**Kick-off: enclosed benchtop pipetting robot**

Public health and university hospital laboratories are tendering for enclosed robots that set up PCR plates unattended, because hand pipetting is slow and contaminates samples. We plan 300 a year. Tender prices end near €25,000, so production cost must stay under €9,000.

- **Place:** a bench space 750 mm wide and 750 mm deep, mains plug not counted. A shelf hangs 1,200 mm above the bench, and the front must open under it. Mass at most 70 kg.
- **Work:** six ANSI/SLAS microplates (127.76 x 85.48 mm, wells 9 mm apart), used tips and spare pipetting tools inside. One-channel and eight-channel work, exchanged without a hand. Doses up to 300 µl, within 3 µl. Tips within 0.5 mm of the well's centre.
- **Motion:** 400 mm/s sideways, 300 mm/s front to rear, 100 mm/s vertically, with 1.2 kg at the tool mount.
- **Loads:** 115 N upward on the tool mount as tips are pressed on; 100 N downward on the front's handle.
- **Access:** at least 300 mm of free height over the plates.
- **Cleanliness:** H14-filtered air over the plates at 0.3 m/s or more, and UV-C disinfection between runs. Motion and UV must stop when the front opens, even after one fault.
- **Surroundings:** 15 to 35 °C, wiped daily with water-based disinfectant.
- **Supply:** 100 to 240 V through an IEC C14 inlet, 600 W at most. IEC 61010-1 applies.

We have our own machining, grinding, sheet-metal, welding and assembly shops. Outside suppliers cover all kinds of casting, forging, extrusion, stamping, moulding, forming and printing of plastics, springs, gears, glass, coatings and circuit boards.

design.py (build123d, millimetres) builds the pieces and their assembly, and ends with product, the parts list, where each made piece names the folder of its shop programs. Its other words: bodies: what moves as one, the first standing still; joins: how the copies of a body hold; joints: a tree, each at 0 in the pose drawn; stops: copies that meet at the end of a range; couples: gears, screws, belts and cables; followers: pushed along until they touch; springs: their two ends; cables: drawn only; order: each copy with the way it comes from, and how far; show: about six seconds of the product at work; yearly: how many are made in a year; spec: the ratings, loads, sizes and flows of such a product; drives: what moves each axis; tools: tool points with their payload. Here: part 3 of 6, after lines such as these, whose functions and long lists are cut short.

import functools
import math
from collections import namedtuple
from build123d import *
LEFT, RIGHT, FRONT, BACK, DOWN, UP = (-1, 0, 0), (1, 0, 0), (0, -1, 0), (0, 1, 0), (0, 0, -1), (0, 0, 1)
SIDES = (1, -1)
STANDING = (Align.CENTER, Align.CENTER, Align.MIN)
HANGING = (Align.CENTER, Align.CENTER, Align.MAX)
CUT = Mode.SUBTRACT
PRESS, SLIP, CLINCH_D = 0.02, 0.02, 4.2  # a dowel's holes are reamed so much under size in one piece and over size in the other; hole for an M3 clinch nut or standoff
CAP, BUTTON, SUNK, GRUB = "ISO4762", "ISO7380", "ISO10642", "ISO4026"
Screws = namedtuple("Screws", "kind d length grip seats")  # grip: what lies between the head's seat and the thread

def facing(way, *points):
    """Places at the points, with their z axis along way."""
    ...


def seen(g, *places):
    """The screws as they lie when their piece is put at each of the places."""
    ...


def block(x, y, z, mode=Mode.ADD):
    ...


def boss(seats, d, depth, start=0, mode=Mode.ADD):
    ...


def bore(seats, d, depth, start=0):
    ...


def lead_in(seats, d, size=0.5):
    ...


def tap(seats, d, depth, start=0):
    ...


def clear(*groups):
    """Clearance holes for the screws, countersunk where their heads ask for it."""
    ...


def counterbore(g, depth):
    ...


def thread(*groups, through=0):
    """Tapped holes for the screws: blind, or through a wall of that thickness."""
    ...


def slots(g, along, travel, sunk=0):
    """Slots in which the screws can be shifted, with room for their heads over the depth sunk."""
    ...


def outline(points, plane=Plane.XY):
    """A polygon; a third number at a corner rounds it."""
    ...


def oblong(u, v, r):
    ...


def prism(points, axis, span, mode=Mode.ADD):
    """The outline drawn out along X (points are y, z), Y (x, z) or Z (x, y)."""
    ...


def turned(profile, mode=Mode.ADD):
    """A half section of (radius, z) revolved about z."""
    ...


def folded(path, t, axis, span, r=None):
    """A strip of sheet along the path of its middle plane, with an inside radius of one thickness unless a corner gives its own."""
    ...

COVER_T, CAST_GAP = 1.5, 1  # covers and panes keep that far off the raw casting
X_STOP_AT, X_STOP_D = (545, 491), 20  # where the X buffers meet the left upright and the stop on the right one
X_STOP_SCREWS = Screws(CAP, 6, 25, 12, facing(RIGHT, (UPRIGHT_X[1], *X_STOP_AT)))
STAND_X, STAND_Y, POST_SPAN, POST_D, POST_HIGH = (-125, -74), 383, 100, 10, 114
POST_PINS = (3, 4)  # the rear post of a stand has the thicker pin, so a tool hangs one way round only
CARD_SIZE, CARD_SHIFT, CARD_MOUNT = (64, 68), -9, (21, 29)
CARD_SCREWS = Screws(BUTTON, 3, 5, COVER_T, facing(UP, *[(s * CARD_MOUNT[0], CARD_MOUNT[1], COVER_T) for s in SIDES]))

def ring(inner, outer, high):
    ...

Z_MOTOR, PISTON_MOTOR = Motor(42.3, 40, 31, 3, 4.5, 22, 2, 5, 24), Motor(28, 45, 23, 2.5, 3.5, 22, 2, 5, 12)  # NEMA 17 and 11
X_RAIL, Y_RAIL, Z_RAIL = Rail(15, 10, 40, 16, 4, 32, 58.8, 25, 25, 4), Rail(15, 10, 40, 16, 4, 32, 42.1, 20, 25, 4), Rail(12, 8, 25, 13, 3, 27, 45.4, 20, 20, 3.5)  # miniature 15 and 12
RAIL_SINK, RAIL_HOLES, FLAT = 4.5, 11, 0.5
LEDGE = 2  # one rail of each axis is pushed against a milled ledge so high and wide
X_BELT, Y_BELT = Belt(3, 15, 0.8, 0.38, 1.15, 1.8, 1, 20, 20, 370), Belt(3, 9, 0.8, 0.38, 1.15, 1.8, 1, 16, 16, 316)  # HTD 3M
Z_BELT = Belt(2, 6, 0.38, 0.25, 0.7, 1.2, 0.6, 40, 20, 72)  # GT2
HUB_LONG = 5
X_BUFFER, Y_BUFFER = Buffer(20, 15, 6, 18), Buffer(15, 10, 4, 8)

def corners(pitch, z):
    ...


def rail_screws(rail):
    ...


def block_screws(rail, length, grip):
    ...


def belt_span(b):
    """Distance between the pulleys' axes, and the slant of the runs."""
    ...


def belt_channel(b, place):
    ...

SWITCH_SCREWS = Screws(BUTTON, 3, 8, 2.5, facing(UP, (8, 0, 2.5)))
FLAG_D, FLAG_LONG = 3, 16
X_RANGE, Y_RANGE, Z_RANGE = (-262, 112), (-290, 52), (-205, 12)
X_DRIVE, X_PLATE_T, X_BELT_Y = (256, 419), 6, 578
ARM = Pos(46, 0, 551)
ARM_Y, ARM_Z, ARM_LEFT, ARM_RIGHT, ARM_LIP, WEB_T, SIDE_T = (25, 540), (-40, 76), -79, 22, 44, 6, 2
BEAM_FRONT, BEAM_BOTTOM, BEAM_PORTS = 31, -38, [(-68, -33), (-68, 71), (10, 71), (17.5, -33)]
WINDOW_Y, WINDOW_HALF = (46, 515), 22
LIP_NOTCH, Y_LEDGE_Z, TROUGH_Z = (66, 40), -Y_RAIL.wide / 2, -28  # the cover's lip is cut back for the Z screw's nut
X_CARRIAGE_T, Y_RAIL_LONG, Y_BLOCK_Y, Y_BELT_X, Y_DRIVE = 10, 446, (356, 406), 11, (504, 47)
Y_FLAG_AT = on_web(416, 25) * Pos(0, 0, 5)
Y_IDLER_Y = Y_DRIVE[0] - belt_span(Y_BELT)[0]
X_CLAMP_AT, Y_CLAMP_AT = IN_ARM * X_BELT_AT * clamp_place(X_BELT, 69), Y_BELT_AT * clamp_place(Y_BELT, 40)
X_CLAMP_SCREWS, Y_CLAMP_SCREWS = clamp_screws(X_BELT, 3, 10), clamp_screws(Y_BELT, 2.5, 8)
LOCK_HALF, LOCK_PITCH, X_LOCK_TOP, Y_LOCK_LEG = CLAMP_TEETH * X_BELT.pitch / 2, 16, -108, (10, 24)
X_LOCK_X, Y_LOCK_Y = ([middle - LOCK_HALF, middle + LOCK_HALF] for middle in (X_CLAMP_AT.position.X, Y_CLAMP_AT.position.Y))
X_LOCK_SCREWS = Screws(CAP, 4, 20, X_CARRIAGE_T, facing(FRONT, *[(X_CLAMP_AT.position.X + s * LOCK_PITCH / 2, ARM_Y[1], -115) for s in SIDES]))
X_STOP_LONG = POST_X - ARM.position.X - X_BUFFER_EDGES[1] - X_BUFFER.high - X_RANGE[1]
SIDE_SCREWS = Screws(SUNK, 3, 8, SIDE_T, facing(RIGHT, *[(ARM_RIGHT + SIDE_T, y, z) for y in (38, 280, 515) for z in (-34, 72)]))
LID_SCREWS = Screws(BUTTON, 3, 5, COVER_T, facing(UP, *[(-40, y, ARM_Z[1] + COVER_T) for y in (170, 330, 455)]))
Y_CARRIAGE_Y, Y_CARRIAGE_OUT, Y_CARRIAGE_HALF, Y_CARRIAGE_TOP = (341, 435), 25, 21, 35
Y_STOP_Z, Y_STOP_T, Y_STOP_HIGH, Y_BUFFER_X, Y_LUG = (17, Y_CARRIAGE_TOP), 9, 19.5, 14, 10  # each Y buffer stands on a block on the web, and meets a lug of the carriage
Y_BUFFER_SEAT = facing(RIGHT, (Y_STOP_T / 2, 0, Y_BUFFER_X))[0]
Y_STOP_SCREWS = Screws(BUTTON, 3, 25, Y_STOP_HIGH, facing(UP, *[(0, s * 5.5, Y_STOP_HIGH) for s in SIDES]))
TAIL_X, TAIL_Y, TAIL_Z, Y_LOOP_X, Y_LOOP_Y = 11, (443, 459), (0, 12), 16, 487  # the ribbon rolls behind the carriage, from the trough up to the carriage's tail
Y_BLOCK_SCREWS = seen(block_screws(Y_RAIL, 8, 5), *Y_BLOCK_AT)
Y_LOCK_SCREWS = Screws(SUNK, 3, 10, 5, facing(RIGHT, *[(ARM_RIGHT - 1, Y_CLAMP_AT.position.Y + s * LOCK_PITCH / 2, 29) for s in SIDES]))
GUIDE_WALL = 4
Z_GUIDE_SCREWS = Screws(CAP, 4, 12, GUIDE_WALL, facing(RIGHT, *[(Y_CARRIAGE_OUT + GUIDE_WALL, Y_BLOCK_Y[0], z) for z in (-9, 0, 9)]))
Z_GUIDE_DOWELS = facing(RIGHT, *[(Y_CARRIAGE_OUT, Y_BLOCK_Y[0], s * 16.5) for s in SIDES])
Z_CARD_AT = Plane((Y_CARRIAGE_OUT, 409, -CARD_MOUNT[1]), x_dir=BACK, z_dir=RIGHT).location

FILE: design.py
X_STOP = [(0, 0), (X_STOP_D / 2, 0), (X_STOP_D / 2, X_STOP_LONG - 0.5), (X_STOP_D / 2 - 0.5, X_STOP_LONG), (0, X_STOP_LONG)]
X_STOP_THREAD = X_STOP_SCREWS.length - X_STOP_SCREWS.grip + 2


def make_x_stop():
    with BuildPart() as rod:
        turned(X_STOP)
        tap(facing(DOWN, (0, 0, 0)), X_STOP_SCREWS.d, X_STOP_THREAD)
    return rod.part


def make_y_stop():
    half = (Y_STOP_Z[1] - Y_STOP_Z[0]) / 2
    with BuildPart() as stop:
        prism(oblong((-Y_STOP_T / 2, Y_STOP_T / 2), (-half, half), 1), "Z", (0, Y_STOP_HIGH))
        clear(Y_STOP_SCREWS)
        bore([Y_BUFFER_SEAT], Y_BUFFER.thread, Y_STOP_T)
    return stop.part


def make_x_belt_lock():
    start, end = ARM_Y[1] + X_CARRIAGE_T, X_BELT_Y + X_BELT.wide / 2 + 6.5
    with BuildPart() as lock:
        prism(oblong(X_LOCK_X, (start, end), 1), "Z", (X_CLAMP_AT.position.Z, X_LOCK_TOP))
        belt_channel(X_BELT, X_CLAMP_AT)
        thread(X_LOCK_SCREWS, seen(X_CLAMP_SCREWS, X_CLAMP_AT))
    return lock.part


def make_y_belt_lock():
    low, high = Y_CARRIAGE_TOP + 0.1, Y_CLAMP_AT.position.Z
    with BuildPart() as lock:
        prism(oblong((Y_BELT_X - 10, Y_BELT_X + 10), Y_LOCK_Y, 1), "Z", (low, high))
        prism(oblong((Y_LOCK_LEG[0], Y_RAIL.top), Y_LOCK_Y, 1), "Z", (Y_LOCK_LEG[1], low))
        belt_channel(Y_BELT, Y_CLAMP_AT)
        thread(Y_LOCK_SCREWS, through=Y_RAIL.top - Y_LOCK_LEG[0])
        thread(seen(Y_CLAMP_SCREWS, Y_CLAMP_AT), through=high - low)
    return lock.part


def make_y_carriage():
    (front, back), low = Y_CARRIAGE_Y, -Y_CARRIAGE_HALF
    tail = [(back, TAIL_Z[0], 6.5), (TAIL_Y[1], TAIL_Z[0], 1), (TAIL_Y[1], TAIL_Z[1], 1), (back, TAIL_Z[1], 6.5)]
    with BuildPart() as carriage:
        prism([(front, low, 3), (back, low, 3), *tail, (back, Y_CARRIAGE_TOP, 1), (front, Y_CARRIAGE_TOP, 1)], "X", (Y_RAIL.top, ARM_RIGHT - 1))
        for y, z in ((TAIL_Y, TAIL_Z), ((front, front + Y_LUG), Y_STOP_Z), ((back - Y_LUG, back), Y_STOP_Z)):
            prism(oblong(y, z, 1), "X", (TAIL_X, Y_RAIL.top))
        prism(oblong(Y_CARRIAGE_Y, (-Y_CARRIAGE_HALF, Y_CARRIAGE_HALF), 3), "X", (ARM_RIGHT - 1, Y_CARRIAGE_OUT))
        counterbore(Y_BLOCK_SCREWS, 4)
        thread(Z_GUIDE_SCREWS, seen(CARD_SCREWS, Z_CARD_AT), through=Y_CARRIAGE_OUT - Y_RAIL.top)
        clear(Y_LOCK_SCREWS)
        bore(Z_GUIDE_DOWELS, 4 - PRESS, Y_CARRIAGE_OUT - Y_RAIL.top)
        bore([Y_FLAG_AT], FLAG_D - PRESS, 0, -30)
    return carriage.part


def make_arm_side():
    (low, high), front = ARM_Z, ARM_Y[0] + 2
    with BuildPart() as side:
        prism([(front, low, 1), (ARM_Y[1], low, 1), (ARM_Y[1], high, 1), (front, high, 5)], "X", (ARM_RIGHT, ARM_RIGHT + SIDE_T))
        prism(oblong(WINDOW_Y, (-WINDOW_HALF, WINDOW_HALF), 3), "X", (ARM_RIGHT, ARM_RIGHT + SIDE_T), CUT)
        for y in (113, 133):
            prism(oblong((y - 2.5, y + 2.5), (WINDOW_HALF - 5, WINDOW_HALF + 10), 2), "X", (ARM_RIGHT, ARM_RIGHT + SIDE_T), CUT)
        bore(facing(RIGHT, (ARM_RIGHT + SIDE_T, Y_IDLER_Y, Y_DRIVE[1])), 10, SIDE_T)
        bore(facing(RIGHT, (ARM_RIGHT + SIDE_T, 38, -8)), 5, SIDE_T)
        clear(SIDE_SCREWS)
    return side.part


def make_arm_cover():
    (front, back), (low, high), half = ARM_Y, ARM_Z, COVER_T / 2
    with BuildPart() as cover:
        folded([(front + half, low), (front + half, high + half, 4), (back, high + half)], COVER_T, "X", (ARM_LEFT, ARM_LIP))
        block((ARM_RIGHT + SIDE_T, ARM_LIP), (front, front + COVER_T), (low, high - 7), CUT)
        block((LIP_NOTCH[1], ARM_LIP), (LIP_NOTCH[0], back), (high, high + COVER_T), CUT)
        block((ARM_LEFT, ARM_LEFT + 2 * COVER_T), (BEAM_FRONT + 0.5, back), (high, high + COVER_T), CUT)
        folded([(ARM_LEFT + half, low), (ARM_LEFT + half, high + half), (ARM_LEFT + 20, high + half)], COVER_T, "Y", (BEAM_FRONT + 2.5, back))
        clear(LID_SCREWS)
    return cover.part


# ---------------------------------------------------------------- Z unit and head: origin on the tool's axis, at the holder's mouth
HEAD = Pos(132, 378, 437)
ARM_IN_HEAD = HEAD.inverse() * ARM
GUIDE_X, GUIDE_Y, GUIDE_TOP, Z_RAIL_Y, Z_RAIL_LONG = (-61, -36), (-42, -2), 163, -35, 262
Z_BLOCK_Z = GUIDE_TOP - Z_RANGE[1] - Z_RAIL.block_long / 2
GUIDE_BOTTOM = Z_BLOCK_Z + Z_RANGE[0] - Z_RAIL.block_long / 2
on_guide = lambda z: Plane((GUIDE_X[1], Z_RAIL_Y, z), x_dir=UP, z_dir=RIGHT).location
Z_RAIL_AT, Z_BLOCK_AT = on_guide((GUIDE_TOP + GUIDE_BOTTOM) / 2), on_guide(Z_BLOCK_Z)
Z_LEDGE_Y, GUIDE_MARK = Z_RAIL_Y + Z_RAIL.wide / 2, facing(FRONT, (-47, GUIDE_Y[0], -9))
Z_RAIL_SCREWS = seen(rail_screws(Z_RAIL), Z_RAIL_AT)
GUIDE_PORTS, Z_TOP_T, Z_FOOT_T = [(-52, -35), (-56.5, -6.5)], 11, 6
LEAD_AT, LEAD_D, LEAD, JOURNAL = (-39.5, -13), 8, 2, 5  # Tr8 x 2
Z_BEARING, TOOL_BEARING = (5, 8.5, 9, 16, 5), (3, 5.2, 5.7, 10, 4)  # 625 and 623: bore, inner ring, inside of the outer ring, outside, width
SNUG = 0.01  # interference of the bearings' seats
Z_LIP_D, Z_FLOAT = Z_BEARING[3] - 3, 1  # each seat has a lip under its outer ring, and the screw's lower shoulder stands clear of the loose bearing in the foot
Z_SEAT, Z_TOP = Z_BEARING[3] - SNUG, GUIDE_TOP + Z_TOP_T
Z_BEARING_AT = [Pos(*LEAD_AT, z) for z in (Z_TOP - 2 * Z_BEARING[4], Z_TOP - Z_BEARING[4], GUIDE_BOTTOM - Z_BEARING[4])]
Z_MOTOR_Y = LEAD_AT[1] + belt_span(Z_BELT)[0]
Z_BELT_AT = Plane((LEAD_AT[0], Z_MOTOR_Y, Z_TOP + 0.5 + HUB_LONG + 1.5 + Z_BELT.wide / 2), x_dir=FRONT, z_dir=UP).location
Z_MOTOR_AT, Z_TENSION = Pos(LEAD_AT[0], Z_MOTOR_Y, GUIDE_TOP), 2  # the motor shifts so far to tension its belt
Z_MOTOR_SCREWS = seen(Screws(CAP, 3, 12, 8, facing(UP, *corners(Z_MOTOR.pitch, 8))), Z_MOTOR_AT)
Z_TOP_SCREWS = Screws(CAP, 4, 20, Z_TOP_T, facing(UP, *[(x, y, Z_TOP) for x, y in GUIDE_PORTS]))
Z_FOOT_SCREWS = Screws(BUTTON, 4, 14, Z_FOOT_T, facing(DOWN, *[(x, y, GUIDE_BOTTOM - Z_FOOT_T) for x, y in GUIDE_PORTS]))
# The Z screw's fixed bearing: a plate holds the pair's outer rings, and a lock nut draws pulley, shim and inner rings against the screw's shoulder.
RETAINER_T, RETAINER_BORE, RETAINER_EAR, LEAD_THREAD = 1.5, 13.6, 11.5, 7.5
RETAINER_SCREWS = Screws(BUTTON, 3, 8, RETAINER_T, facing(UP, *[(LEAD_AT[0] + s * RETAINER_EAR, LEAD_AT[1], Z_TOP + RETAINER_T) for s in SIDES]))
PULLEY_TOP = Z_BELT_AT.position.Z + Z_BELT.wide / 2 + 1.5
TAB_Z, Z_LOOP_Y, Z_LOOP_Z = (18, 34), 45, -52  # the head's ribbon hangs in a loop from a tab on the guide; its centre lies more than half the stroke under the head's clip
TAB_SCREWS = Screws(BUTTON, 3, 6, COVER_T, facing(LEFT, *[(GUIDE_X[0] - COVER_T, -7.5, sum(TAB_Z) / 2 + s * 4) for s in SIDES]))
SLIDE_X = (GUIDE_X[1] + Z_RAIL.top, GUIDE_X[1] + Z_RAIL.top + 7)
SLIDE_FRONT, SLIDE_STEP, NUT_Z, NUT_FLANGE = -53, 136, (118, 138), 3.5
Z_BLOCK_SCREWS = seen(block_screws(Z_RAIL, 10, 7), Z_BLOCK_AT)
BRACKET_SCREWS = Screws(CAP, 3, 12, 7, facing(RIGHT, *[(SLIDE_X[1], LEAD_AT[1] + s * 4, NUT_Z[0] + 5) for s in SIDES]))
NUT_SCREWS = Screws(CAP, 3, 8, NUT_FLANGE, facing(UP, *[(LEAD_AT[0] + s * 7.8, LEAD_AT[1], NUT_Z[1] + NUT_FLANGE) for s in SIDES]))
Z_FLAG_AT = Pos(sum(SLIDE_X) / 2, -11, SLIDE_STEP - 7)
Z_SWITCH_AT = Plane((sum(SLIDE_X) / 2, -11, GUIDE_TOP), x_dir=BACK, z_dir=DOWN).location


def z_guide_section():
    (x0, x1), (y0, y1) = GUIDE_X, GUIDE_Y
    return outline([(x0, y0, 1), (x1, y0), (x1, Z_LEDGE_Y), (x1 + LEDGE, Z_LEDGE_Y), (x1 + LEDGE, Z_LEDGE_Y + LEDGE), (x0 + GUIDE_WALL, Z_LEDGE_Y + LEDGE, 1), (x0 + GUIDE_WALL, y1 - 9, 1), (x0 + 8.5, y1 - 9, 1), (x0 + 8.5, y1 - 2.5, 1), (x1 + 7, y1 - 2.5), (x1 + 7, y1), (x0, y1, 1)])


def make_z_guide():
    with BuildPart() as guide:
        extrude(z_guide_section().moved(Pos(0, 0, GUIDE_BOTTOM)), amount=GUIDE_TOP - GUIDE_BOTTOM, dir=UP)
        thread(Z_RAIL_SCREWS, Z_TOP_SCREWS, Z_FOOT_SCREWS)
        thread(TAB_SCREWS, through=8.5)
        bore(GUIDE_MARK, 3.2, 4)
        clear(seen(Z_GUIDE_SCREWS, ARM_IN_HEAD))
        bore([ARM_IN_HEAD * seat for seat in Z_GUIDE_DOWELS], 4 + SLIP, 0, -GUIDE_WALL)
    return guide.part


def make_ribbon_tab():
    with BuildPart() as tab:
        prism(oblong((GUIDE_Y[1] - 11, Z_LOOP_Y + 8), TAB_Z, 2), "X", (GUIDE_X[0] - COVER_T, GUIDE_X[0]))
        clear(TAB_SCREWS)
    return tab.part


def make_retainer():
    x, y = LEAD_AT
    with BuildPart() as plate:
        prism([(x + u, y + v, r) for s in SIDES for u, v, r in ((s * (RETAINER_EAR + 3.8), -s * 2.6, 2.5), (s * (RETAINER_EAR + 3.8), s * 2.6, 2.5), (0, s * 11.5, 9))], "Z", (Z_TOP, Z_TOP + RETAINER_T))
        bore(facing(UP, (x, y, Z_TOP + RETAINER_T)), RETAINER_BORE, RETAINER_T)
        clear(RETAINER_SCREWS)
    return plate.part

def make_z_top_plate():
    with BuildPart() as plate:
        prism(oblong((GUIDE_X[0], SLIDE_X[1] + 3.5), (GUIDE_Y[0], Z_MOTOR_Y + 22), 3), "Z", (GUIDE_TOP, Z_TOP))
        bore(facing(UP, (*LEAD_AT, Z_TOP)), Z_SEAT, 2 * Z_BEARING[4])
        bore(facing(UP, (*LEAD_AT, Z_TOP)), Z_LIP_D, Z_TOP_T)
        lead_in(facing(UP, (*LEAD_AT, Z_TOP)), Z_SEAT, 0.3)
        bore([Z_MOTOR_AT], Z_MOTOR.pilot + Z_TENSION, 0, -Z_TOP_T)
        slots(Z_MOTOR_SCREWS, BACK, Z_TENSION, 4)
        clear(Z_TOP_SCREWS)
        thread(RETAINER_SCREWS, seen(SWITCH_SCREWS, Z_SWITCH_AT))
    return plate.part


def make_z_foot():
    with BuildPart() as foot:
        prism(oblong((GUIDE_X[0], SLIDE_X[0] - 1), GUIDE_Y, 1), "Z", (GUIDE_BOTTOM - Z_FOOT_T, GUIDE_BOTTOM))
        bore(facing(UP, (*LEAD_AT, GUIDE_BOTTOM)), Z_SEAT, Z_BEARING[4])
        bore(facing(UP, (*LEAD_AT, GUIDE_BOTTOM)), Z_LIP_D, Z_FOOT_T)
        lead_in(facing(UP, (*LEAD_AT, GUIDE_BOTTOM)), Z_SEAT, 0.3)
        clear(Z_FOOT_SCREWS)
    return foot.part


def make_lead_screw():
    top, shoulder = PULLEY_TOP + LEAD_THREAD, Z_BEARING_AT[0].position.Z
    with BuildPart() as spindle:
        turned([(0, GUIDE_BOTTOM - 5), (JOURNAL / 2, GUIDE_BOTTOM - 5), (JOURNAL / 2, GUIDE_BOTTOM + Z_FLOAT), (LEAD_D / 2, GUIDE_BOTTOM + Z_FLOAT), (LEAD_D / 2, shoulder), (JOURNAL / 2, shoulder), (JOURNAL / 2, top), (0, top)])
        block((JOURNAL / 2 - FLAT, JOURNAL), (-JOURNAL, JOURNAL), (Z_TOP + 1, Z_TOP + 1 + HUB_LONG), CUT)
    return spindle.part


def make_lead_nut():
    with BuildPart() as nut:
        prism(oblong((-11, 11), (-6, 6), 3), "Z", (0, NUT_FLANGE))
        Cylinder(5.1, 14, align=HANGING)
        Cylinder(LEAD_D / 2 + 0.05, 40, mode=CUT)
        bore(facing(UP, (-7.8, 0, NUT_FLANGE), (7.8, 0, NUT_FLANGE)), 3.4, NUT_FLANGE)
    return nut.part


def make_nut_bracket():
    with BuildPart() as bracket:
        prism(oblong((LEAD_AT[0] - 12, SLIDE_X[0]), (LEAD_AT[1] - 7.5, LEAD_AT[1] + 7.5), 1), "Z", NUT_Z)
        bore(facing(UP, (*LEAD_AT, NUT_Z[1])), 10.3, NUT_Z[1] - NUT_Z[0])
        lead_in(facing(UP, (*LEAD_AT, NUT_Z[1])), 10.3, 0.3)
        thread(NUT_SCREWS, BRACKET_SCREWS)
    return bracket.part


HOLDER_D, HOLDER_TOP, EAR_Z, EAR_HALF, EAR_NECK, EAR_Y, HOLDER_FILLET = 40, 49, 41, 14, 8.5, (-47, 48), 6.5
SENSOR_AT, SENSOR_D, SENSOR_Z, SENSOR_ARM_Z = (27, 21), 20, (-7, 47), (4, 16)
CONE_D, CONE_TOP, PILOT_D, PILOT_TOP, NECK_D, LUG_D, LUG_Z = 34, 15.5, 26, 25, 18, 24, (31, 37)  # the tool's bayonet pin
RING_D, RING_BOTTOM, MODULE, RING_TEETH, PINION_TEETH, GEAR_TOP, BACKLASH = 31, 26, 0.8, 44, 22, 54, 0.08
# Three nested wave springs lift the ring, whose ramps draw the tool against the holder with 120 N, more than ejector and payload pull.
# Each ramp is the screw face that a lug's leading edge sweeps, so the whole edge rides up it, from 22.5 to 45 degrees of the turn.
# The ring is hardened; ring, ramps, springs and gears run in PTFE grease, and locking takes 0.46 N m. A pin in the holder's mouth clocks the tool by a radial slot.
RING_FLOAT, RING_RAMP, WAVE_Z, WAVE_T, WAVE_COUNT = 0.3, 0.6, 24, 0.3, 3
WAVE_OUT, WAVE_IN = 30.6, 26.8  # the ring's bore centres the wave springs, clear of the tool's pilot
CLOCK_Y, CLOCK_PIN, CLOCK_SLOT, CLOCK_LEAD, CLOCK_OUT, CLOCK_RIB, LUG_LEAD = -21, (3, 12), (1, 3.05), 0.5, 4, 4.5, 0.8
LOCK_TURN, STOP_R, STOP_D, STOP_NOTCH = 90, 14, 3, (4, 2.8)  # a pin in a notch of the ring ends the lock's turn
GEAR_BOTTOM, STOP_AT = HOLDER_TOP + RING_FLOAT, Pos(0, STOP_R, GEAR_TOP - 2.2)
BLOCK_X, BLOCK_Y, BLOCK_TOP = (SLIDE_X[1], 18), (-52, 50), 71
LOCK_Y, EJECT_Y, CONTACT_Y = -MODULE * (RING_TEETH + PINION_TEETH) / 2, 26, -30
LOCK_MOTOR_AT, PISTON_MOTOR_AT, EJECTOR_AT = (Plane((0, y, BLOCK_TOP), x_dir=RIGHT, z_dir=DOWN).location for y in (LOCK_Y, 0, EJECT_Y))
LOCK_SHAFT, LOCK_PILOT, EJECT_PILOT, EJECT_GAP, EJECT_STROKE = 4, 12, 12, 0.5, 6
HOLDER_SCREWS = Screws(CAP, 3, 16, HOLDER_TOP - EAR_Z, facing(DOWN, *[(s * 9.5, y, EAR_Z) for s in SIDES for y in (-42, 43)]))
HOLDER_DOWELS = facing(UP, (0, -43, HOLDER_TOP - 5), (0, 43, HOLDER_TOP - 5))
HEAD_SINK = 5
HEAD_SCREWS = Screws(CAP, 4, 35, BLOCK_X[1] - HEAD_SINK - BLOCK_X[0], facing(RIGHT, *[(BLOCK_X[1] - HEAD_SINK, y, 64) for y in (-46, 44)]))
HEAD_DOWELS = facing(LEFT, *[(BLOCK_X[0], y, 66) for y in (-38, 37.5)])
LOCK_MOTOR_HOLES, EJECTOR_HOLES = facing(UP, (-8.5, 0, 0), (8.5, 0, 0)), facing(UP, (-7.7, 7.7, 0), (7.7, -7.7, 0))
LOCK_MOTOR_SCREWS = seen(Screws(CAP, 2, 8, 4, LOCK_MOTOR_HOLES), LOCK_MOTOR_AT * Pos(0, 0, 4))
PISTON_MOTOR_SCREWS = seen(Screws(CAP, 2.5, 8, 5, facing(UP, *corners(PISTON_MOTOR.pitch, 5))), PISTON_MOTOR_AT)
EJECTOR_SCREWS = seen(Screws(CAP, 2, 16, 12, EJECTOR_HOLES), EJECTOR_AT * Pos(0, 0, 12))
SENSOR_SCREWS = Screws(GRUB, 3, 3, 0, facing(RIGHT, (SENSOR_AT[0] + SENSOR_D / 2 + 3, SENSOR_AT[1], sum(SENSOR_ARM_Z) / 2)))
HOME_Z, POSITION_PIN = 59.5, (2, 45)
HEAD_CARD_AT = Plane((BLOCK_X[1], 0, HOME_Z + CARD_MOUNT[1]), x_dir=FRONT, z_dir=RIGHT).location
HOME_SENSOR_AT = facing(RIGHT, (BLOCK_X[1] + 2.5, 0, HOME_Z))
HALF_TOOTH = 180 / PINION_TEETH
PINION_AT = Location((0, LOCK_Y, 0), (0, 0, HALF_TOOTH - 90))
# The pinion's hub runs in a ball bearing just over its teeth, which takes the teeth's 60 N off the gear motor's shaft.
PINION_BEARING, PINION_BEARING_Z, PINION_TOP, PINION_SCREW_Z = (15, 17.9, 18.4, 24, 5), GEAR_TOP + 0.8, 64.7, 62.3  # 6802
BONDED = 0.03  # play of a bearing's seat, for retaining compound
PINION_SCREWS = seen(Screws(GRUB, 3, 5, 0, facing(RIGHT, (LOCK_SHAFT / 2 - FLAT + 5, 0, PINION_SCREW_Z))), Rot(0, 0, -HALF_TOOTH - 90))
COVER_X, COVER_Y, COVER_Z, COVER_R, COVER_NOTCH, COVER_OPEN = (-60, 51), (-61, 66), (49, 187), 18, -40, -11
COVER_SCREWS = Screws(BUTTON, 3, 6, COVER_T, facing(FRONT, (-28, COVER_Y[0], 76), (38, COVER_Y[0], 76)))
COVER_BAR_SCREWS = Screws(SUNK, 3, 12, 6.5, facing(FRONT, *[(sum(SLIDE_X) / 2, COVER_Y[0] + COVER_T, z) for z in (73, 83)]))


def make_z_slide():
    top = Z_BLOCK_Z + 17
    with BuildPart() as slide:
        prism([(SLIDE_FRONT, 56, 2), (BLOCK_Y[1] + 2, 56, 3), (BLOCK_Y[1] + 2, 74, 3), (-3, 90, 8), (-3, SLIDE_STEP, 2), (-19.5, SLIDE_STEP, 3.2), (-19.5, top, 2), (SLIDE_FRONT, top, 2)], "X", SLIDE_X)
        clear(Z_BLOCK_SCREWS, BRACKET_SCREWS)
        thread(HEAD_SCREWS, through=7)
        bore(HEAD_DOWELS, 3 - PRESS, 0, -7)
        thread(COVER_BAR_SCREWS)
        bore([Z_FLAG_AT], FLAG_D - PRESS, 1, -8)
    return slide.part


def make_holder():
    (front, back), boss_r = EAR_Y, SENSOR_D / 2 + 3
    ear = [(EAR_HALF, front, 4), (EAR_HALF, front + 9, 4), (EAR_NECK, front + 17, HOLDER_FILLET), (EAR_NECK, back - 17, HOLDER_FILLET), (EAR_HALF, back - 9, 4), (EAR_HALF, back, 4)]
    with BuildPart() as holder:
        Cylinder(HOLDER_D / 2, HOLDER_TOP, align=STANDING)
        with BuildSketch(Plane.XY.offset(EAR_Z)) as ears:
            Circle(HOLDER_D / 2)
            add(outline(ear + [(-x, y, r) for x, y, r in ear[::-1]]))
            fillet([v for v in ears.vertices() if abs(math.hypot(v.X, v.Y) - HOLDER_D / 2) < 0.01 and abs(abs(v.X) - EAR_NECK) < 0.01], HOLDER_FILLET)
        extrude(amount=HOLDER_TOP - EAR_Z)
        with BuildSketch(Plane.XY.offset(SENSOR_ARM_Z[0])) as arm:
            for centre, r in (((0, 0), HOLDER_D / 2), (SENSOR_AT, boss_r)):
                with Locations(centre):
                    Circle(r + HOLDER_FILLET)
            offset(amount=-HOLDER_FILLET)
        extrude(amount=SENSOR_ARM_Z[1] - SENSOR_ARM_Z[0])
        extrude(Pos(0, 0, SENSOR_ARM_Z[1]) * (ears.sketch_local & arm.sketch_local), amount=EAR_Z - SENSOR_ARM_Z[1], dir=UP)  # a web where ear and arm overlap
        with BuildSketch():
            for centre, r in (((0, 0), HOLDER_D / 2), ((0, CLOCK_Y), CLOCK_RIB)):
                with Locations(centre):
                    Circle(r + HOLDER_FILLET)
            offset(amount=-HOLDER_FILLET)
        extrude(amount=EAR_Z)
        bore(facing(DOWN, (0, CLOCK_Y, 0)), CLOCK_PIN[0] - PRESS, CLOCK_PIN[1] - CLOCK_OUT + 1)
        mouth, top = facing(DOWN, (0, 0, 0)), facing(UP, (0, 0, HOLDER_TOP))
        bore(mouth, CONE_D + 0.4, CONE_TOP)
        bore(mouth, PILOT_D, HOLDER_TOP)
        bore(top, RING_D, HOLDER_TOP - WAVE_Z)
        lead_in(top, RING_D)
        lead_in(facing(DOWN, (0, 0, CONE_TOP)), PILOT_D, 1)
        bore(facing(UP, (*SENSOR_AT, SENSOR_ARM_Z[1])), SENSOR_D + 0.1, SENSOR_ARM_Z[1])
        bore(facing(UP, (0, EJECT_Y, HOLDER_TOP)), 4.2, 10)
        bore(facing(UP, (0, CONTACT_Y, HOLDER_TOP)), 6.1, 10)
        bore(HOLDER_DOWELS, 3.1, 4, -5)
        clear(HOLDER_SCREWS)
        bore(SENSOR_SCREWS.seats, 3, 4)
    return holder.part


def make_motor_block():
    below = lambda y: facing(DOWN, (0, y, HOLDER_TOP))
    with BuildPart() as body:
        prism(oblong(BLOCK_X, BLOCK_Y, 1), "Z", (HOLDER_TOP, BLOCK_TOP))
        prism(oblong((BLOCK_X[0] - 10, BLOCK_X[1] + 10), (-38, 21), 1), "Z", (HOLDER_TOP, GEAR_TOP + RING_FLOAT), CUT)
        bore(below(0), PISTON_MOTOR.pilot + 0.1, BLOCK_TOP - HOLDER_TOP)
        bore(below(LOCK_Y), 22, BLOCK_TOP - HOLDER_TOP - LOCK_MOTOR_SCREWS.grip)
        bore(below(LOCK_Y), PINION_BEARING[3] + BONDED, PINION_BEARING_Z + PINION_BEARING[4] - HOLDER_TOP)
        bore(below(LOCK_Y), LOCK_PILOT + 0.1, BLOCK_TOP - HOLDER_TOP)
        bore(below(EJECT_Y), 6, BLOCK_TOP - HOLDER_TOP)
        bore([EJECTOR_AT], EJECT_PILOT + 0.1, 0, -2)
        clear(LOCK_MOTOR_SCREWS)
        counterbore(HEAD_SCREWS, HEAD_SINK)
        counterbore(PISTON_MOTOR_SCREWS, 20)
        counterbore(EJECTOR_SCREWS, 12)
        thread(HOLDER_SCREWS, seen(CARD_SCREWS, HEAD_CARD_AT))
        bore(HOLDER_DOWELS, 3 - PRESS, 0, -11)
        bore([STOP_AT], STOP_D - PRESS, 0, -10.5)
        bore(HEAD_DOWELS, 3 + SLIP, 5)
        bore(HOME_SENSOR_AT, 4.1, 12)
        bore(facing(LEFT, (BLOCK_X[0], LOCK_Y, PINION_SCREW_Z)), 3.4, 8)
    return body.part


def gear(teeth, z, first=0):
    """Involute teeth of 20 degrees; the first tooth's middle lies at that angle."""
    pitch, pressure = MODULE * teeth / 2, math.radians(20)
    base, involute = pitch * math.cos(pressure), lambda a: math.tan(a) - a
    half = lambda r: (math.pi * MODULE - 2 * BACKLASH) / 4 / pitch + involute(pressure) - involute(math.acos(min(base / r, 1)))
    radii = [pitch + MODULE * h for h in (-1.25, -0.5, 0.25, 1)]
    flanks = [(r, -half(r)) for r in radii] + [(r, half(r)) for r in radii[::-1]]
    prism([(r * math.cos(a + math.radians(first) + math.tau * k / teeth), r * math.sin(a + math.radians(first) + math.tau * k / teeth)) for k in range(teeth) for r, a in flanks], "Z", z)


RING_TIP, PINION_TIP = MODULE * (RING_TEETH + 2) / 2, MODULE * (PINION_TEETH + 2) / 2
RING_SLOT, RING_BORE = (NECK_D + 0.4, LUG_D + 0.6), LUG_D + 3
LOCK_RING = [(RING_SLOT[0] / 2 - 0.5, RING_BOTTOM), (RING_D / 2 - 0.5, RING_BOTTOM), (RING_D / 2 - 0.03, RING_BOTTOM + 0.5), (RING_D / 2 - 0.03, GEAR_BOTTOM), (RING_TIP, GEAR_BOTTOM), (RING_TIP, GEAR_TOP), (RING_BORE / 2, GEAR_TOP), (RING_BORE / 2, LUG_Z[0]), (RING_SLOT[0] / 2 - 0.5, LUG_Z[0])]
PINION_HUB = (PINION_BEARING[0] + SNUG) / 2
PINION = [(LOCK_SHAFT / 2, HOLDER_TOP + 0.4), (PINION_TIP, HOLDER_TOP + 0.4), (PINION_TIP, GEAR_TOP), (PINION_HUB, GEAR_TOP), (PINION_HUB, PINION_BEARING_Z + PINION_BEARING[4]), (7, PINION_BEARING_Z + PINION_BEARING[4] + 0.5), (7, PINION_TOP), (LOCK_SHAFT / 2, PINION_TOP)]
SLOT_LEAD_LONG, SLOT_LEAD_R = 14, 3.6  # the chamfer under the slot's long edges
SLOT_LEAD_Y = RING_SLOT[0] / 2 + LUG_LEAD - SLOT_LEAD_R
RAMP_TURNS, RAMP_EDGE = range(-5, 46, 5), (1.5, 9)  # degrees from the open lock, and the stretch of the lug's edge
NOTCH_SHORT = math.degrees((STOP_NOTCH[0] - STOP_D) / 2 / STOP_R)
BLADE_LEAD = 0.5
BLADE_D, BLADE_T, BLADE_Z, DRIVER_Z, DRIVER_SLOT = 9.5, 1.8, (42.3, 47), (LUG_Z[1], 46), (2, 42)
# The blade slides on the motor's shaft and is turned by a cross pin in its slot. Where it lands on a driver's top, it gives way, and its spring drops it in as the motor turns.
BLADE_LIFT, BLADE_BORE, BLADE_FLOOR, BLADE_TOP, CROSS_PIN, CROSS_PIN_Z, CROSS_SLOT = 4, 5.05, 48.5, 64.5, (2, 10), 61.5, 2.1
BLADE_SPRING = (4.6, 0.4, BLOCK_TOP - PISTON_MOTOR.reach - BLADE_FLOOR, 14)  # outside, wire, fitted and free length: 1.5 to 3.2 N
BLADE = [(0, BLADE_Z[0]), (BLADE_D / 2, BLADE_Z[0]), (BLADE_D / 2, BLADE_TOP), (BLADE_BORE / 2 + 0.3, BLADE_TOP), (BLADE_BORE / 2, BLADE_TOP - 0.5), (BLADE_BORE / 2, BLADE_FLOOR), (0, BLADE_FLOOR)]
ROD_TOP, FLANGE_T = 58, 5
EJECTOR_ROD = [(0, EJECT_GAP - FLANGE_T), (1.3, EJECT_GAP - FLANGE_T), (2, EJECT_GAP - FLANGE_T + 1.5), (2, ROD_TOP), (1.15, ROD_TOP), (1.15, ROD_TOP + 1), (1.5, ROD_TOP + 1), (1.5, ROD_TOP + 5.6), (1.1, ROD_TOP + 6), (0, ROD_TOP + 6)]


def on_ramp(turn):
    """The lugs' frame, at the height of the ramp under their leading edge, when they have turned so far in the ring."""
    return Rot(0, 0, turn) * Pos(0, 0, LUG_Z[0] - RING_RAMP * (1 - turn / RAMP_TURNS[-1]))


def ramp():
    with BuildPart() as hollow:
        loft([outline([(RAMP_EDGE[0], 0), (RAMP_EDGE[1], 0), (RAMP_EDGE[1], 1), (RAMP_EDGE[0], 1)], Plane(on_ramp(turn) * Pos(0, NECK_D / 2, 0) * Rot(90, 0, 0))) for turn in RAMP_TURNS])
    return hollow.part


def make_lock_ring():
    with BuildPart() as lock:
        turned(LOCK_RING)
        bore(facing(UP, (0, 0, GEAR_TOP)), 2 * RING_TIP + 1, GEAR_TOP - GEAR_BOTTOM)
        gear(RING_TEETH, (GEAR_BOTTOM, GEAR_TOP))
        bore(facing(UP, (0, 0, GEAR_TOP)), RING_BORE, GEAR_TOP - GEAR_BOTTOM)
        prism(oblong((-RING_SLOT[1] / 2, RING_SLOT[1] / 2), (-RING_SLOT[0] / 2, RING_SLOT[0] / 2), 5), "Z", (RING_BOTTOM, LUG_Z[0]), CUT)
        with BuildSketch(Plane.XY.offset(RING_BOTTOM)), GridLocations(1, 2 * SLOT_LEAD_Y, 1, 2):
            SlotCenterToCenter(SLOT_LEAD_LONG, 2 * SLOT_LEAD_R)
        extrude(amount=1, taper=45, mode=CUT)
        with PolarLocations(0, 2):
            add(ramp(), mode=CUT)
        with BuildSketch(Plane.XY.offset(GEAR_TOP)):
            SlotArc(Edge.make_circle(STOP_R, start_angle=NOTCH_SHORT, end_angle=LOCK_TURN - NOTCH_SHORT), STOP_NOTCH[0])
        extrude(amount=STOP_NOTCH[1], dir=DOWN, mode=CUT)
    return lock.part


def make_wave_spring():
    waves, t, steps, rise = 4, WAVE_T, 8, RING_BOTTOM - WAVE_Z + 0.2 - (WAVE_COUNT - 1) * WAVE_T
    with BuildPart() as wave:
        for k in range(steps + 1):
            with BuildSketch(Plane.XZ.rotated((0, 0, 360 / waves * k / steps))), Locations(((WAVE_OUT + WAVE_IN) / 4, t / 2 + (rise - t) * math.sin(math.pi * k / steps) ** 2)):
                Rectangle((WAVE_OUT - WAVE_IN) / 2, t)
        loft()
    with BuildPart() as spring, PolarLocations(0, waves):
        add(wave.part)
    return spring.part


def make_pinion():
    with BuildPart() as pinion:
        gear(PINION_TEETH, (PINION[0][1], GEAR_TOP))
        turned([(0, GEAR_TOP), *PINION[3:-1], (0, PINION_TOP)])
        Cylinder(LOCK_SHAFT / 2, 200, mode=CUT)
        bore(PINION_SCREWS.seats, 3, 6, -1)
    return pinion.part


def make_blade():
    low, high = BLADE_Z
    with BuildPart() as blade:
        turned(BLADE)
        for s in SIDES:
            prism([(s * (BLADE_T / 2 - BLADE_LEAD), low), (s * BLADE_D, low), (s * BLADE_D, high), (s * BLADE_T / 2, high), (s * BLADE_T / 2, low + BLADE_LEAD)], "X", (-BLADE_D, BLADE_D), CUT)
        with BuildSketch(Plane.YZ), Locations((0, CROSS_PIN_Z - BLADE_LIFT / 2)):
            SlotOverall(BLADE_LIFT + CROSS_PIN[0], CROSS_SLOT, rotation=90)
        extrude(amount=BLADE_D, both=True, mode=CUT)
    return blade.part


def make_piston_shaft():
    m = PISTON_MOTOR
    with BuildPart() as shaft:
        turned([(0, 6.1 - m.long), (m.shaft / 2, 6.1 - m.long), (m.shaft / 2, m.reach - 0.2), (m.shaft / 2 - 0.2, m.reach), (0, m.reach)])
        bore(facing(RIGHT, (m.shaft, 0, BLOCK_TOP - CROSS_PIN_Z)), CROSS_PIN[0] - PRESS, 2 * m.shaft)
    return shaft.part


def spring_tube(outer, wire, fitted, free):
    return ring(outer - 2 * wire, outer, fitted)


def make_blade_spring():
    return spring_tube(*BLADE_SPRING)


def make_ejector_rod():
    with BuildPart() as rod:
        turned(EJECTOR_ROD)
    return rod.part


def make_lock_motor():
    with BuildPart() as motor:
        turned([(0, -56), (10.5, -56), (10.5, -24), (11, -24), (11, 0), (LOCK_PILOT / 2, 0), (LOCK_PILOT / 2, 2), (LOCK_SHAFT / 2 + 0.05, 2), (LOCK_SHAFT / 2 + 0.05, -10), (0, -10)])
        bore(LOCK_MOTOR_HOLES, 2, 5)
    return motor.part


def make_ejector_case():
    with BuildPart() as case:
        block((-10, 10), (-10, 10), (-42, 0))
        chamfer(case.edges().filter_by(Axis.Z), 1)
        Cylinder(EJECT_PILOT / 2, 1.5, align=STANDING)
        bore(facing(UP, (0, 0, 1.5)), 5.1, 20)
        block((-4.05, 4.05), (-4.05, 4.05), (-20, -16 + EJECT_GAP + EJECT_STROKE), CUT)
        bore(EJECTOR_HOLES, 2, 5)
    return case.part


def make_ejector_plunger():
    with BuildPart() as plunger:
        boss(facing(UP, (0, 0, BLOCK_TOP - ROD_TOP)), 5, BLOCK_TOP - ROD_TOP + 16)
        block((-4, 4), (-4, 4), (-20, -16))
        bore(facing(UP, (0, 0, BLOCK_TOP - ROD_TOP)), 3, 8)
    return plunger.part


def make_level_sensor():
    with BuildPart() as tube:
        turned([(0, SENSOR_Z[0] + 2), (7, SENSOR_Z[0] + 2), (7, SENSOR_Z[0]), (SENSOR_D / 2, SENSOR_Z[0]), (SENSOR_D / 2, SENSOR_Z[1]), (0, SENSOR_Z[1])])
    return tube.part


def make_cover_bar():
    with BuildPart() as bar:
        prism(oblong((-33, 43), (68, 88), 3), "Y", (COVER_Y[0] + COVER_T, SLIDE_FRONT))
        clear(COVER_BAR_SCREWS)
        thread(COVER_SCREWS, through=6.5)
    return bar.part


def make_head_cover():
    (left, right), (front, back), (low, high), half = COVER_X, COVER_Y, COVER_Z, COVER_T / 2
    shoulder, edge = high - COVER_R, right - COVER_T - 0.2
    with BuildPart() as cover:
        folded([(front + half, shoulder - 3), (front + half, high - half, COVER_R - COVER_T), (back - half, high - half), (back - half, low)], COVER_T, "X", (COVER_NOTCH, edge))
        block((COVER_NOTCH, COVER_OPEN), (front + COVER_R, back), (low, high), CUT)
        block((left, right - 2 * COVER_T), (front, front + COVER_T), (low, shoulder - 2))
        folded([(right - 20, front + half), (right - half, front + half), (right - half, front + 20)], COVER_T, "Z", (low, shoulder - 5))
        prism([(front + 2 * COVER_T, low), (back, low), (back, high, 3), (front + 2 * COVER_T, high, COVER_R - 1)], "X", (right - COVER_T, right))
        clear(COVER_SCREWS)
    return cover.part


# ---------------------------------------------------------------- tools: origin on the axis, on top of the flange
FLANGE_HALF, FLANGE_WIDE, FLANGE_HOLE, CHIP_D = 56.5, 22, 14, 8
STROKE, SPINDLE_D, BORE_D, PIN_R, CHAMBER_TOP, NUT_BOTTOM, ROD_D, PISTON_LONG = 18, 4, 5, 7, 22, -11.5, 4.5, 38
TIGHT = 0.015  # on the radius of what is pressed in
SPACER_AT = [(7.2, 20), (-7.2, -20)]
KEY_AT, KEY_PIN = (-6, 20), (3, 16)  # keeps the ejector plate's ear under the rod
CHAMBER_R, SPIGOT_D, SPIGOT_DEEP, CONE_FOOT = 9.2, 30, 1.5, 0.2  # the coupling's spigot seats in a ring groove of the flange
COUPLING_SCREWS = Screws(SUNK, 3, 10, FLANGE_T - SPIGOT_DEEP, facing(DOWN, (-12, 0, -FLANGE_T), (12, 0, -FLANGE_T)))
SPIGOT_R, PILOT_R = SPIGOT_D / 2 - 0.02, PILOT_D / 2 - 0.03
COUPLING = [(CHAMBER_R, -SPIGOT_DEEP), (SPIGOT_R - 0.3, -SPIGOT_DEEP), (SPIGOT_R, 0.3 - SPIGOT_DEEP), (SPIGOT_R, CONE_FOOT), (CONE_D / 2, CONE_FOOT), (PILOT_R, CONE_TOP), (PILOT_R, PILOT_TOP), (NECK_D / 2, PILOT_TOP), (NECK_D / 2, LUG_Z[0]), (LUG_D / 2, LUG_Z[0]), (LUG_D / 2, LUG_Z[1] - 1), (LUG_D / 2 - 1, LUG_Z[1]),
            ((TOOL_BEARING[3] + BONDED) / 2, LUG_Z[1]), ((TOOL_BEARING[3] + BONDED) / 2, LUG_Z[1] - TOOL_BEARING[4]), (4, LUG_Z[1] - TOOL_BEARING[4]), (4, CHAMBER_TOP), (CHAMBER_R, CHAMBER_TOP)]
BEARING_Z = LUG_Z[1] - TOOL_BEARING[4]
SPINDLE_END = -4.5  # the nut's whole thread bears at both ends of the stroke
SPINDLE = [(0, SPINDLE_END), (1.5, SPINDLE_END), (SPINDLE_D / 2, SPINDLE_END + 0.5), (SPINDLE_D / 2, 23), (1.5, 23), (1.5, 25), (2.5, 25), (2.5, BEARING_Z), ((TOOL_BEARING[0] - BONDED) / 2, BEARING_Z), ((TOOL_BEARING[0] - BONDED) / 2, 41.2), (1.2, 41.5), (0, 41.5)]
DRIVER = [(1.5, DRIVER_Z[0]), (2.5, DRIVER_Z[0]), (2.5, DRIVER_Z[0] + 0.5), (BLADE_D / 2, DRIVER_Z[0] + 0.5), (BLADE_D / 2, DRIVER_Z[1] - 2.5), (BLADE_D / 2 - 1.5, DRIVER_Z[1]), (1.5, DRIVER_Z[1])]
DRIVER_SCREWS = Screws(GRUB, 2, 3, 0, facing(BACK, (0, 4.5, 39.7)))
SPINDLE_NUT = [(ROD_D / 2, NUT_BOTTOM), (3.5, NUT_BOTTOM), (3.5, STROKE), (CHAMBER_R - 0.2, STROKE), (CHAMBER_R - 0.2, CHAMBER_TOP), (SPINDLE_D / 2, CHAMBER_TOP), (SPINDLE_D / 2, 14), (ROD_D / 2, 14)]
# Spindle, nut and piston seals are greased. Springs hold nut and bearing on one side of their play, and a reverse stroke seats the seals before a dose.
RING_GROOVE, RING_WIDE, PISTON_RING = 1.62, 1.1, 2  # O-ring 3.2 x 1, squeezed by 12% in the cylinder and 13% in the tip; it fills its groove's width
PISTON = [(0, -PISTON_LONG), (2.1, -PISTON_LONG), (2.45, 0.4 - PISTON_LONG), *[(r, PISTON_RING + s * RING_WIDE / 2 - PISTON_LONG) for r, s in ((2.45, -1), (RING_GROOVE, -1), (RING_GROOVE, 1), (2.45, 1))], (2.45, 4 - PISTON_LONG), (ROD_D / 2 + TIGHT, 4.5 - PISTON_LONG), (ROD_D / 2 + TIGHT, -0.6), (ROD_D / 2 - 0.3, 0), (0, 0)]
PISTON_TOP, CYLINDER_END, CONE_SHANK, CONE_R, CONE_LONG = SPINDLE_END - 1, -76, 12, 3.1, 22
CONE_RING = -CONE_SHANK - EJECT_STROKE + 2.5  # the ejected tip passes its seal
TIP_CONE = [(1, -CONE_LONG), (2.1, -CONE_LONG), (2.35, 0.6 - CONE_LONG), *[(r, CONE_RING + s * RING_WIDE / 2) for r, s in ((2.35, -1), (RING_GROOVE, -1), (RING_GROOVE, 1), (2.35, 1))], (2.45, -CONE_SHANK), (CONE_R, -CONE_SHANK), (CONE_R, 0), (BORE_D / 2 + TIGHT, 0), (BORE_D / 2 + TIGHT, 4.4), (2.2, 5), (1, 5)]
SPRING_SEAT, PLATE_Z, BORE_LEAD = -27, (-12, -FLANGE_T), 0.4
SLEEVE_SCREWS = Screws(GRUB, 3, 10, 0, facing(FRONT, (0, -20.2, -9.5)))  # its tip enters a hole in the sleeve's neck
CYLINDER_RELIEF, CYLINDER_ROOM = (-FLANGE_T, 1.5 - FLANGE_T), NUT_BOTTOM - STROKE - 0.5  # the cylinder unscrews from the flange, M14 x 1, and lays the piston's seal open
CYLINDER = [(BORE_D / 2, CYLINDER_END), (4, CYLINDER_END), (4, -32.5), (5.2, -32.5), (5.2, -29), (9.7, -29), (9.7, SPRING_SEAT), (8.4, SPRING_SEAT), (8.4, -7 - EJECT_STROKE), (7.6, -7 - EJECT_STROKE), (7.6, -FLANGE_T),
            *[(FLANGE_HOLE / 2 - 0.7, z) for z in CYLINDER_RELIEF], (FLANGE_HOLE / 2, CYLINDER_RELIEF[1]), (FLANGE_HOLE / 2, -0.5), (FLANGE_HOLE / 2 - 0.5, 0), (5, 0), (5, SPRING_SEAT),
            (3.75, SPRING_SEAT), (3.75, CYLINDER_ROOM), (BORE_D / 2 + BORE_LEAD, CYLINDER_ROOM), (BORE_D / 2, CYLINDER_ROOM - BORE_LEAD / math.tan(math.radians(30)))]
SLEEVE_END, SLEEVE_NECK = CYLINDER_END - CONE_SHANK + 0.3, 22.5
SLEEVE = [(CONE_R + 0.15, SLEEVE_END), (5.4, SLEEVE_END), (5.8, -55), (6.8, -54), (7.3, -42), (10, -41), (10.5, -32), (12, -31), (12, PLATE_Z[0]), (SLEEVE_NECK / 2 - 0.03, PLATE_Z[0]), (SLEEVE_NECK / 2 - 0.03, -7.5), (SLEEVE_NECK / 2 - 0.3, -7), (10, -7), (10, -29.5), (5.5, -29.5), (5.5, -33), (4.15, -33), (4.15, -77), (CONE_R + 0.15, -77)]
SLEEVE_SPRING, ROW_SPRING = (19, 0.9, -7 - SPRING_SEAT, 30), (7.4, 0.5, 35, 52)  # outside, wire, fitted and free length
NUT_SPRING = (9.6, 0.7, STROKE - SPRING_SEAT, 72)  # in a single-channel tool: 6 to 10 N
TIP_LONG = 55
ROW = [9 * (k - 3.5) for k in range(8)]
BAR_TOP, ROW_BLOCK_Z, LID_Z, SHELL_HALF, SHELL_WALL = -14, (-83, -45), (-7, -FLANGE_T), (13, 43), 1.6
SHELL_BOTTOM = ROW_BLOCK_Z[0] - CONE_SHANK + 0.4
SHELL_RIB, SHELL_RIB_TOP, SHELL_HOLE = (4.9, 38), ROW_BLOCK_Z[0] - 3.5, 2 * CONE_R + 0.7  # a rib on the floor stays on the cones' shanks through the whole stroke
LID_PLUG, LID_PLAY, BARB, BARB_HALF = 3, 0.2, 0.7, 8  # the shell snaps on the lid's plug, and its long walls are prised off the barbs to reach the seals
BAR_LOW, POCKET_D, POCKET_Z = BAR_TOP - 10, 6.6, ROW_BLOCK_Z[1] - 8.5
# The eight pistons hang in T-slots of their bar and find their own bores: each has 0.3 of float along the bar and more across it, and its spring holds its collar against the bar.
# Each head lies close over the slot's lips, so that the bar draws a piston with a tight seal along with the others; the collar's chamfer leads it in from the side.
T_MOUTH, T_LIP, T_ROOM, NECK_R, COLLAR = 3.6, 1.2, (6.4, 2.1), 1.5, (6.4, 0.8)
ROW_PISTON_LONG, COLLAR_LEAD, HEAD_R, HEAD_Z = PISTON_LONG - 4, 0.4, 2.3, (T_LIP + 0.1, T_LIP + 1.65)
ROW_PISTON = [*[(r, z + PISTON_LONG - ROW_PISTON_LONG) for r, z in PISTON[:7]], (PISTON[6][0], -COLLAR[1]), (COLLAR[0] / 2, -COLLAR[1]), (COLLAR[0] / 2, -COLLAR_LEAD), (COLLAR[0] / 2 - COLLAR_LEAD, 0), (NECK_R, 0), (NECK_R, HEAD_Z[0]), (HEAD_R, HEAD_Z[0]), (HEAD_R, HEAD_Z[1]), (0, HEAD_Z[1])]
PISTON_SPRING = (6.4, 0.5, BAR_LOW - COLLAR[1] - STROKE - POCKET_Z, 39)  # one on each of the eight pistons: 16 to 43 N in all
ROW_SCREWS = Screws(CAP, 3, 45, ROW_BLOCK_Z[1] - ROW_BLOCK_Z[0], facing(DOWN, *[(x, y, ROW_BLOCK_Z[0]) for x, y in SPACER_AT]))
LINK = [(0, BAR_TOP - 4), (ROD_D / 2 - 0.3, BAR_TOP - 4), (ROD_D / 2 + TIGHT, BAR_TOP - 3.4), (ROD_D / 2 + TIGHT, PISTON_TOP - 0.6), (ROD_D / 2 - 0.3, PISTON_TOP), (0, PISTON_TOP)]


def make_tool_flange():
    x, y, c = FLANGE_WIDE / 2, FLANGE_HALF, CONE_D / 2
    right = [(x, -y, 2), (x, y, 2)]
    right[1:1] = [(x, -16, 6.5), (c, -8, 1), (c, 8, 1), (x, 16, 6.5)]
    with BuildPart() as flange:
        prism(right + [(-u, -v, r) for u, v, r in right], "Z", (-FLANGE_T, 0))
        top = lambda *points: facing(UP, *[(u, v, 0) for u, v in points])
        bore(top((0, 0)), FLANGE_HOLE, FLANGE_T)
        for s, d in zip(SIDES, POST_PINS):
            bore(top((0, -s * POST_SPAN / 2)), d + 0.2, FLANGE_T)
        bore(top((0, EJECT_Y)), 4.6, FLANGE_T)
        turned([(CHAMBER_R - 0.2, 0), (CHAMBER_R - 0.2, -SPIGOT_DEEP), (SPIGOT_D / 2, -SPIGOT_DEEP), (SPIGOT_D / 2, 0)], CUT)
        for grow, deep, taper in ((0, FLANGE_T, 0), (CLOCK_LEAD, 2 * CLOCK_LEAD, 45)):
            with BuildSketch(), Locations((0, CLOCK_Y)):
                SlotCenterToCenter(CLOCK_SLOT[0], CLOCK_SLOT[1] + 2 * grow, rotation=90)
            extrude(amount=-deep, taper=taper, mode=CUT)
        bore(top((0, CONTACT_Y)), CHIP_D + 0.1, 2)
        bore(top(*SPACER_AT), 3, FLANGE_T)
        bore(top(KEY_AT), KEY_PIN[0] - PRESS, FLANGE_T)
        clear(COUPLING_SCREWS)
    return flange.part


def make_coupling():
    with BuildPart() as coupling:
        turned(COUPLING)
        for s in SIDES:
            flat, (low, high) = NECK_D / 2, LUG_Z
            prism([(s * flat, low), (s * LUG_D, low), (s * LUG_D, high), (s * (flat - LUG_LEAD), high), (s * flat, high - LUG_LEAD)], "Y", (-LUG_D, LUG_D), CUT)
        bore(facing(UP, (PIN_R, 0, LUG_Z[1])), 2.1, LUG_Z[1] - CHAMBER_TOP)
        thread(COUPLING_SCREWS)
    return coupling.part


def make_spindle():
    with BuildPart() as spindle:
        turned(SPINDLE)
    return spindle.part


def make_driver():
    with BuildPart() as driver:
        turned(DRIVER)
        block((-BLADE_D, BLADE_D), (-DRIVER_SLOT[0] / 2, DRIVER_SLOT[0] / 2), (DRIVER_SLOT[1], DRIVER_Z[1]), CUT)
        bore(DRIVER_SCREWS.seats, 2, 4, -1)
    return driver.part


def make_spindle_nut():
    with BuildPart() as nut:
        turned(SPINDLE_NUT)
        bore(facing(UP, (PIN_R, 0, CHAMBER_TOP)), POSITION_PIN[0] - PRESS, CHAMBER_TOP - STROKE)
    return nut.part


def make_piston():
    with BuildPart() as piston:
        turned(PISTON)
    return piston.part


def make_row_piston():
    with BuildPart() as piston:
        turned(ROW_PISTON)
    return piston.part


def make_tip_cone():
    with BuildPart() as cone:
        turned(TIP_CONE)
    return cone.part


def make_cylinder():
    with BuildPart() as cylinder:
        turned(CYLINDER)
    return cylinder.part

def make_sleeve():
    with BuildPart() as sleeve:
        turned(SLEEVE)
        bore(SLEEVE_SCREWS.seats, SLEEVE_SCREWS.d + 0.1, SLEEVE_SCREWS.length + 1)
    return sleeve.part


def make_ejector_plate():
    high = PLATE_Z[1] - PLATE_Z[0]
    with BuildPart() as plate:
        prism([(-14, -12, 6), (-8, -23, 4), (8, -23, 4), (14, -12, 6), (14, 12, 6), (6, EJECT_Y + 4, 4), (-6, EJECT_Y + 4, 4), (-14, 12, 6)], "Z", PLATE_Z)
        bore(facing(DOWN, (0, 0, PLATE_Z[0])), SLEEVE_NECK, high - 2)
        bore(facing(DOWN, (0, 0, PLATE_Z[0])), 15.4, high)
        bore(facing(DOWN, (*KEY_AT, PLATE_Z[0])), KEY_PIN[0] + 0.4, high)
        bore(SLEEVE_SCREWS.seats, SLEEVE_SCREWS.d, SLEEVE_SCREWS.length, -4)
    return plate.part


def make_sleeve_spring():
    return spring_tube(*SLEEVE_SPRING)


def make_nut_spring():
    return spring_tube(*NUT_SPRING)


def make_piston_spring():
    return spring_tube(*PISTON_SPRING)


def make_row_spring():
    return spring_tube(*ROW_SPRING)


def make_seal():
    with BuildPart() as seal:
        Torus(2.1, 0.5)
    return seal.part


def make_tip():
    with BuildPart() as tip:
        turned([(2.5, 0), (3.9, 0), (3.4, -12), (3, -13), (2.6, -40), (0.6, -TIP_LONG), (0.3, -TIP_LONG), (2.1, -40), (2.45, -12)])
    return tip.part


def make_link():
    with BuildPart() as link:
        turned(LINK)
    return link.part


def make_piston_bar():
    end, shoulder = ROW[-1] + 5.5, BAR_TOP - LID_PLUG
    with BuildPart() as bar:
        prism([(-end, BAR_LOW, 1), (end, BAR_LOW, 1), (end, shoulder, 1), (4.5, shoulder, 1.1), (4.5, BAR_TOP), (-4.5, BAR_TOP), (-4.5, shoulder, 1.1), (-end, shoulder, 1)], "X", (-3.3, 3.3))
        bore(facing(UP, (0, 0, BAR_TOP)), ROD_D, 4.6)
        with BuildSketch(Plane.YZ):
            with Locations(*[(y, BAR_LOW + T_LIP + T_ROOM[1] / 2) for y in ROW]):
                SlotOverall(*T_ROOM)
            with Locations(*[(y, BAR_LOW) for y in ROW]):
                Rectangle(T_MOUTH, 2 * T_LIP + T_ROOM[1])
        extrude(amount=4, both=True, mode=CUT)
    return bar.part
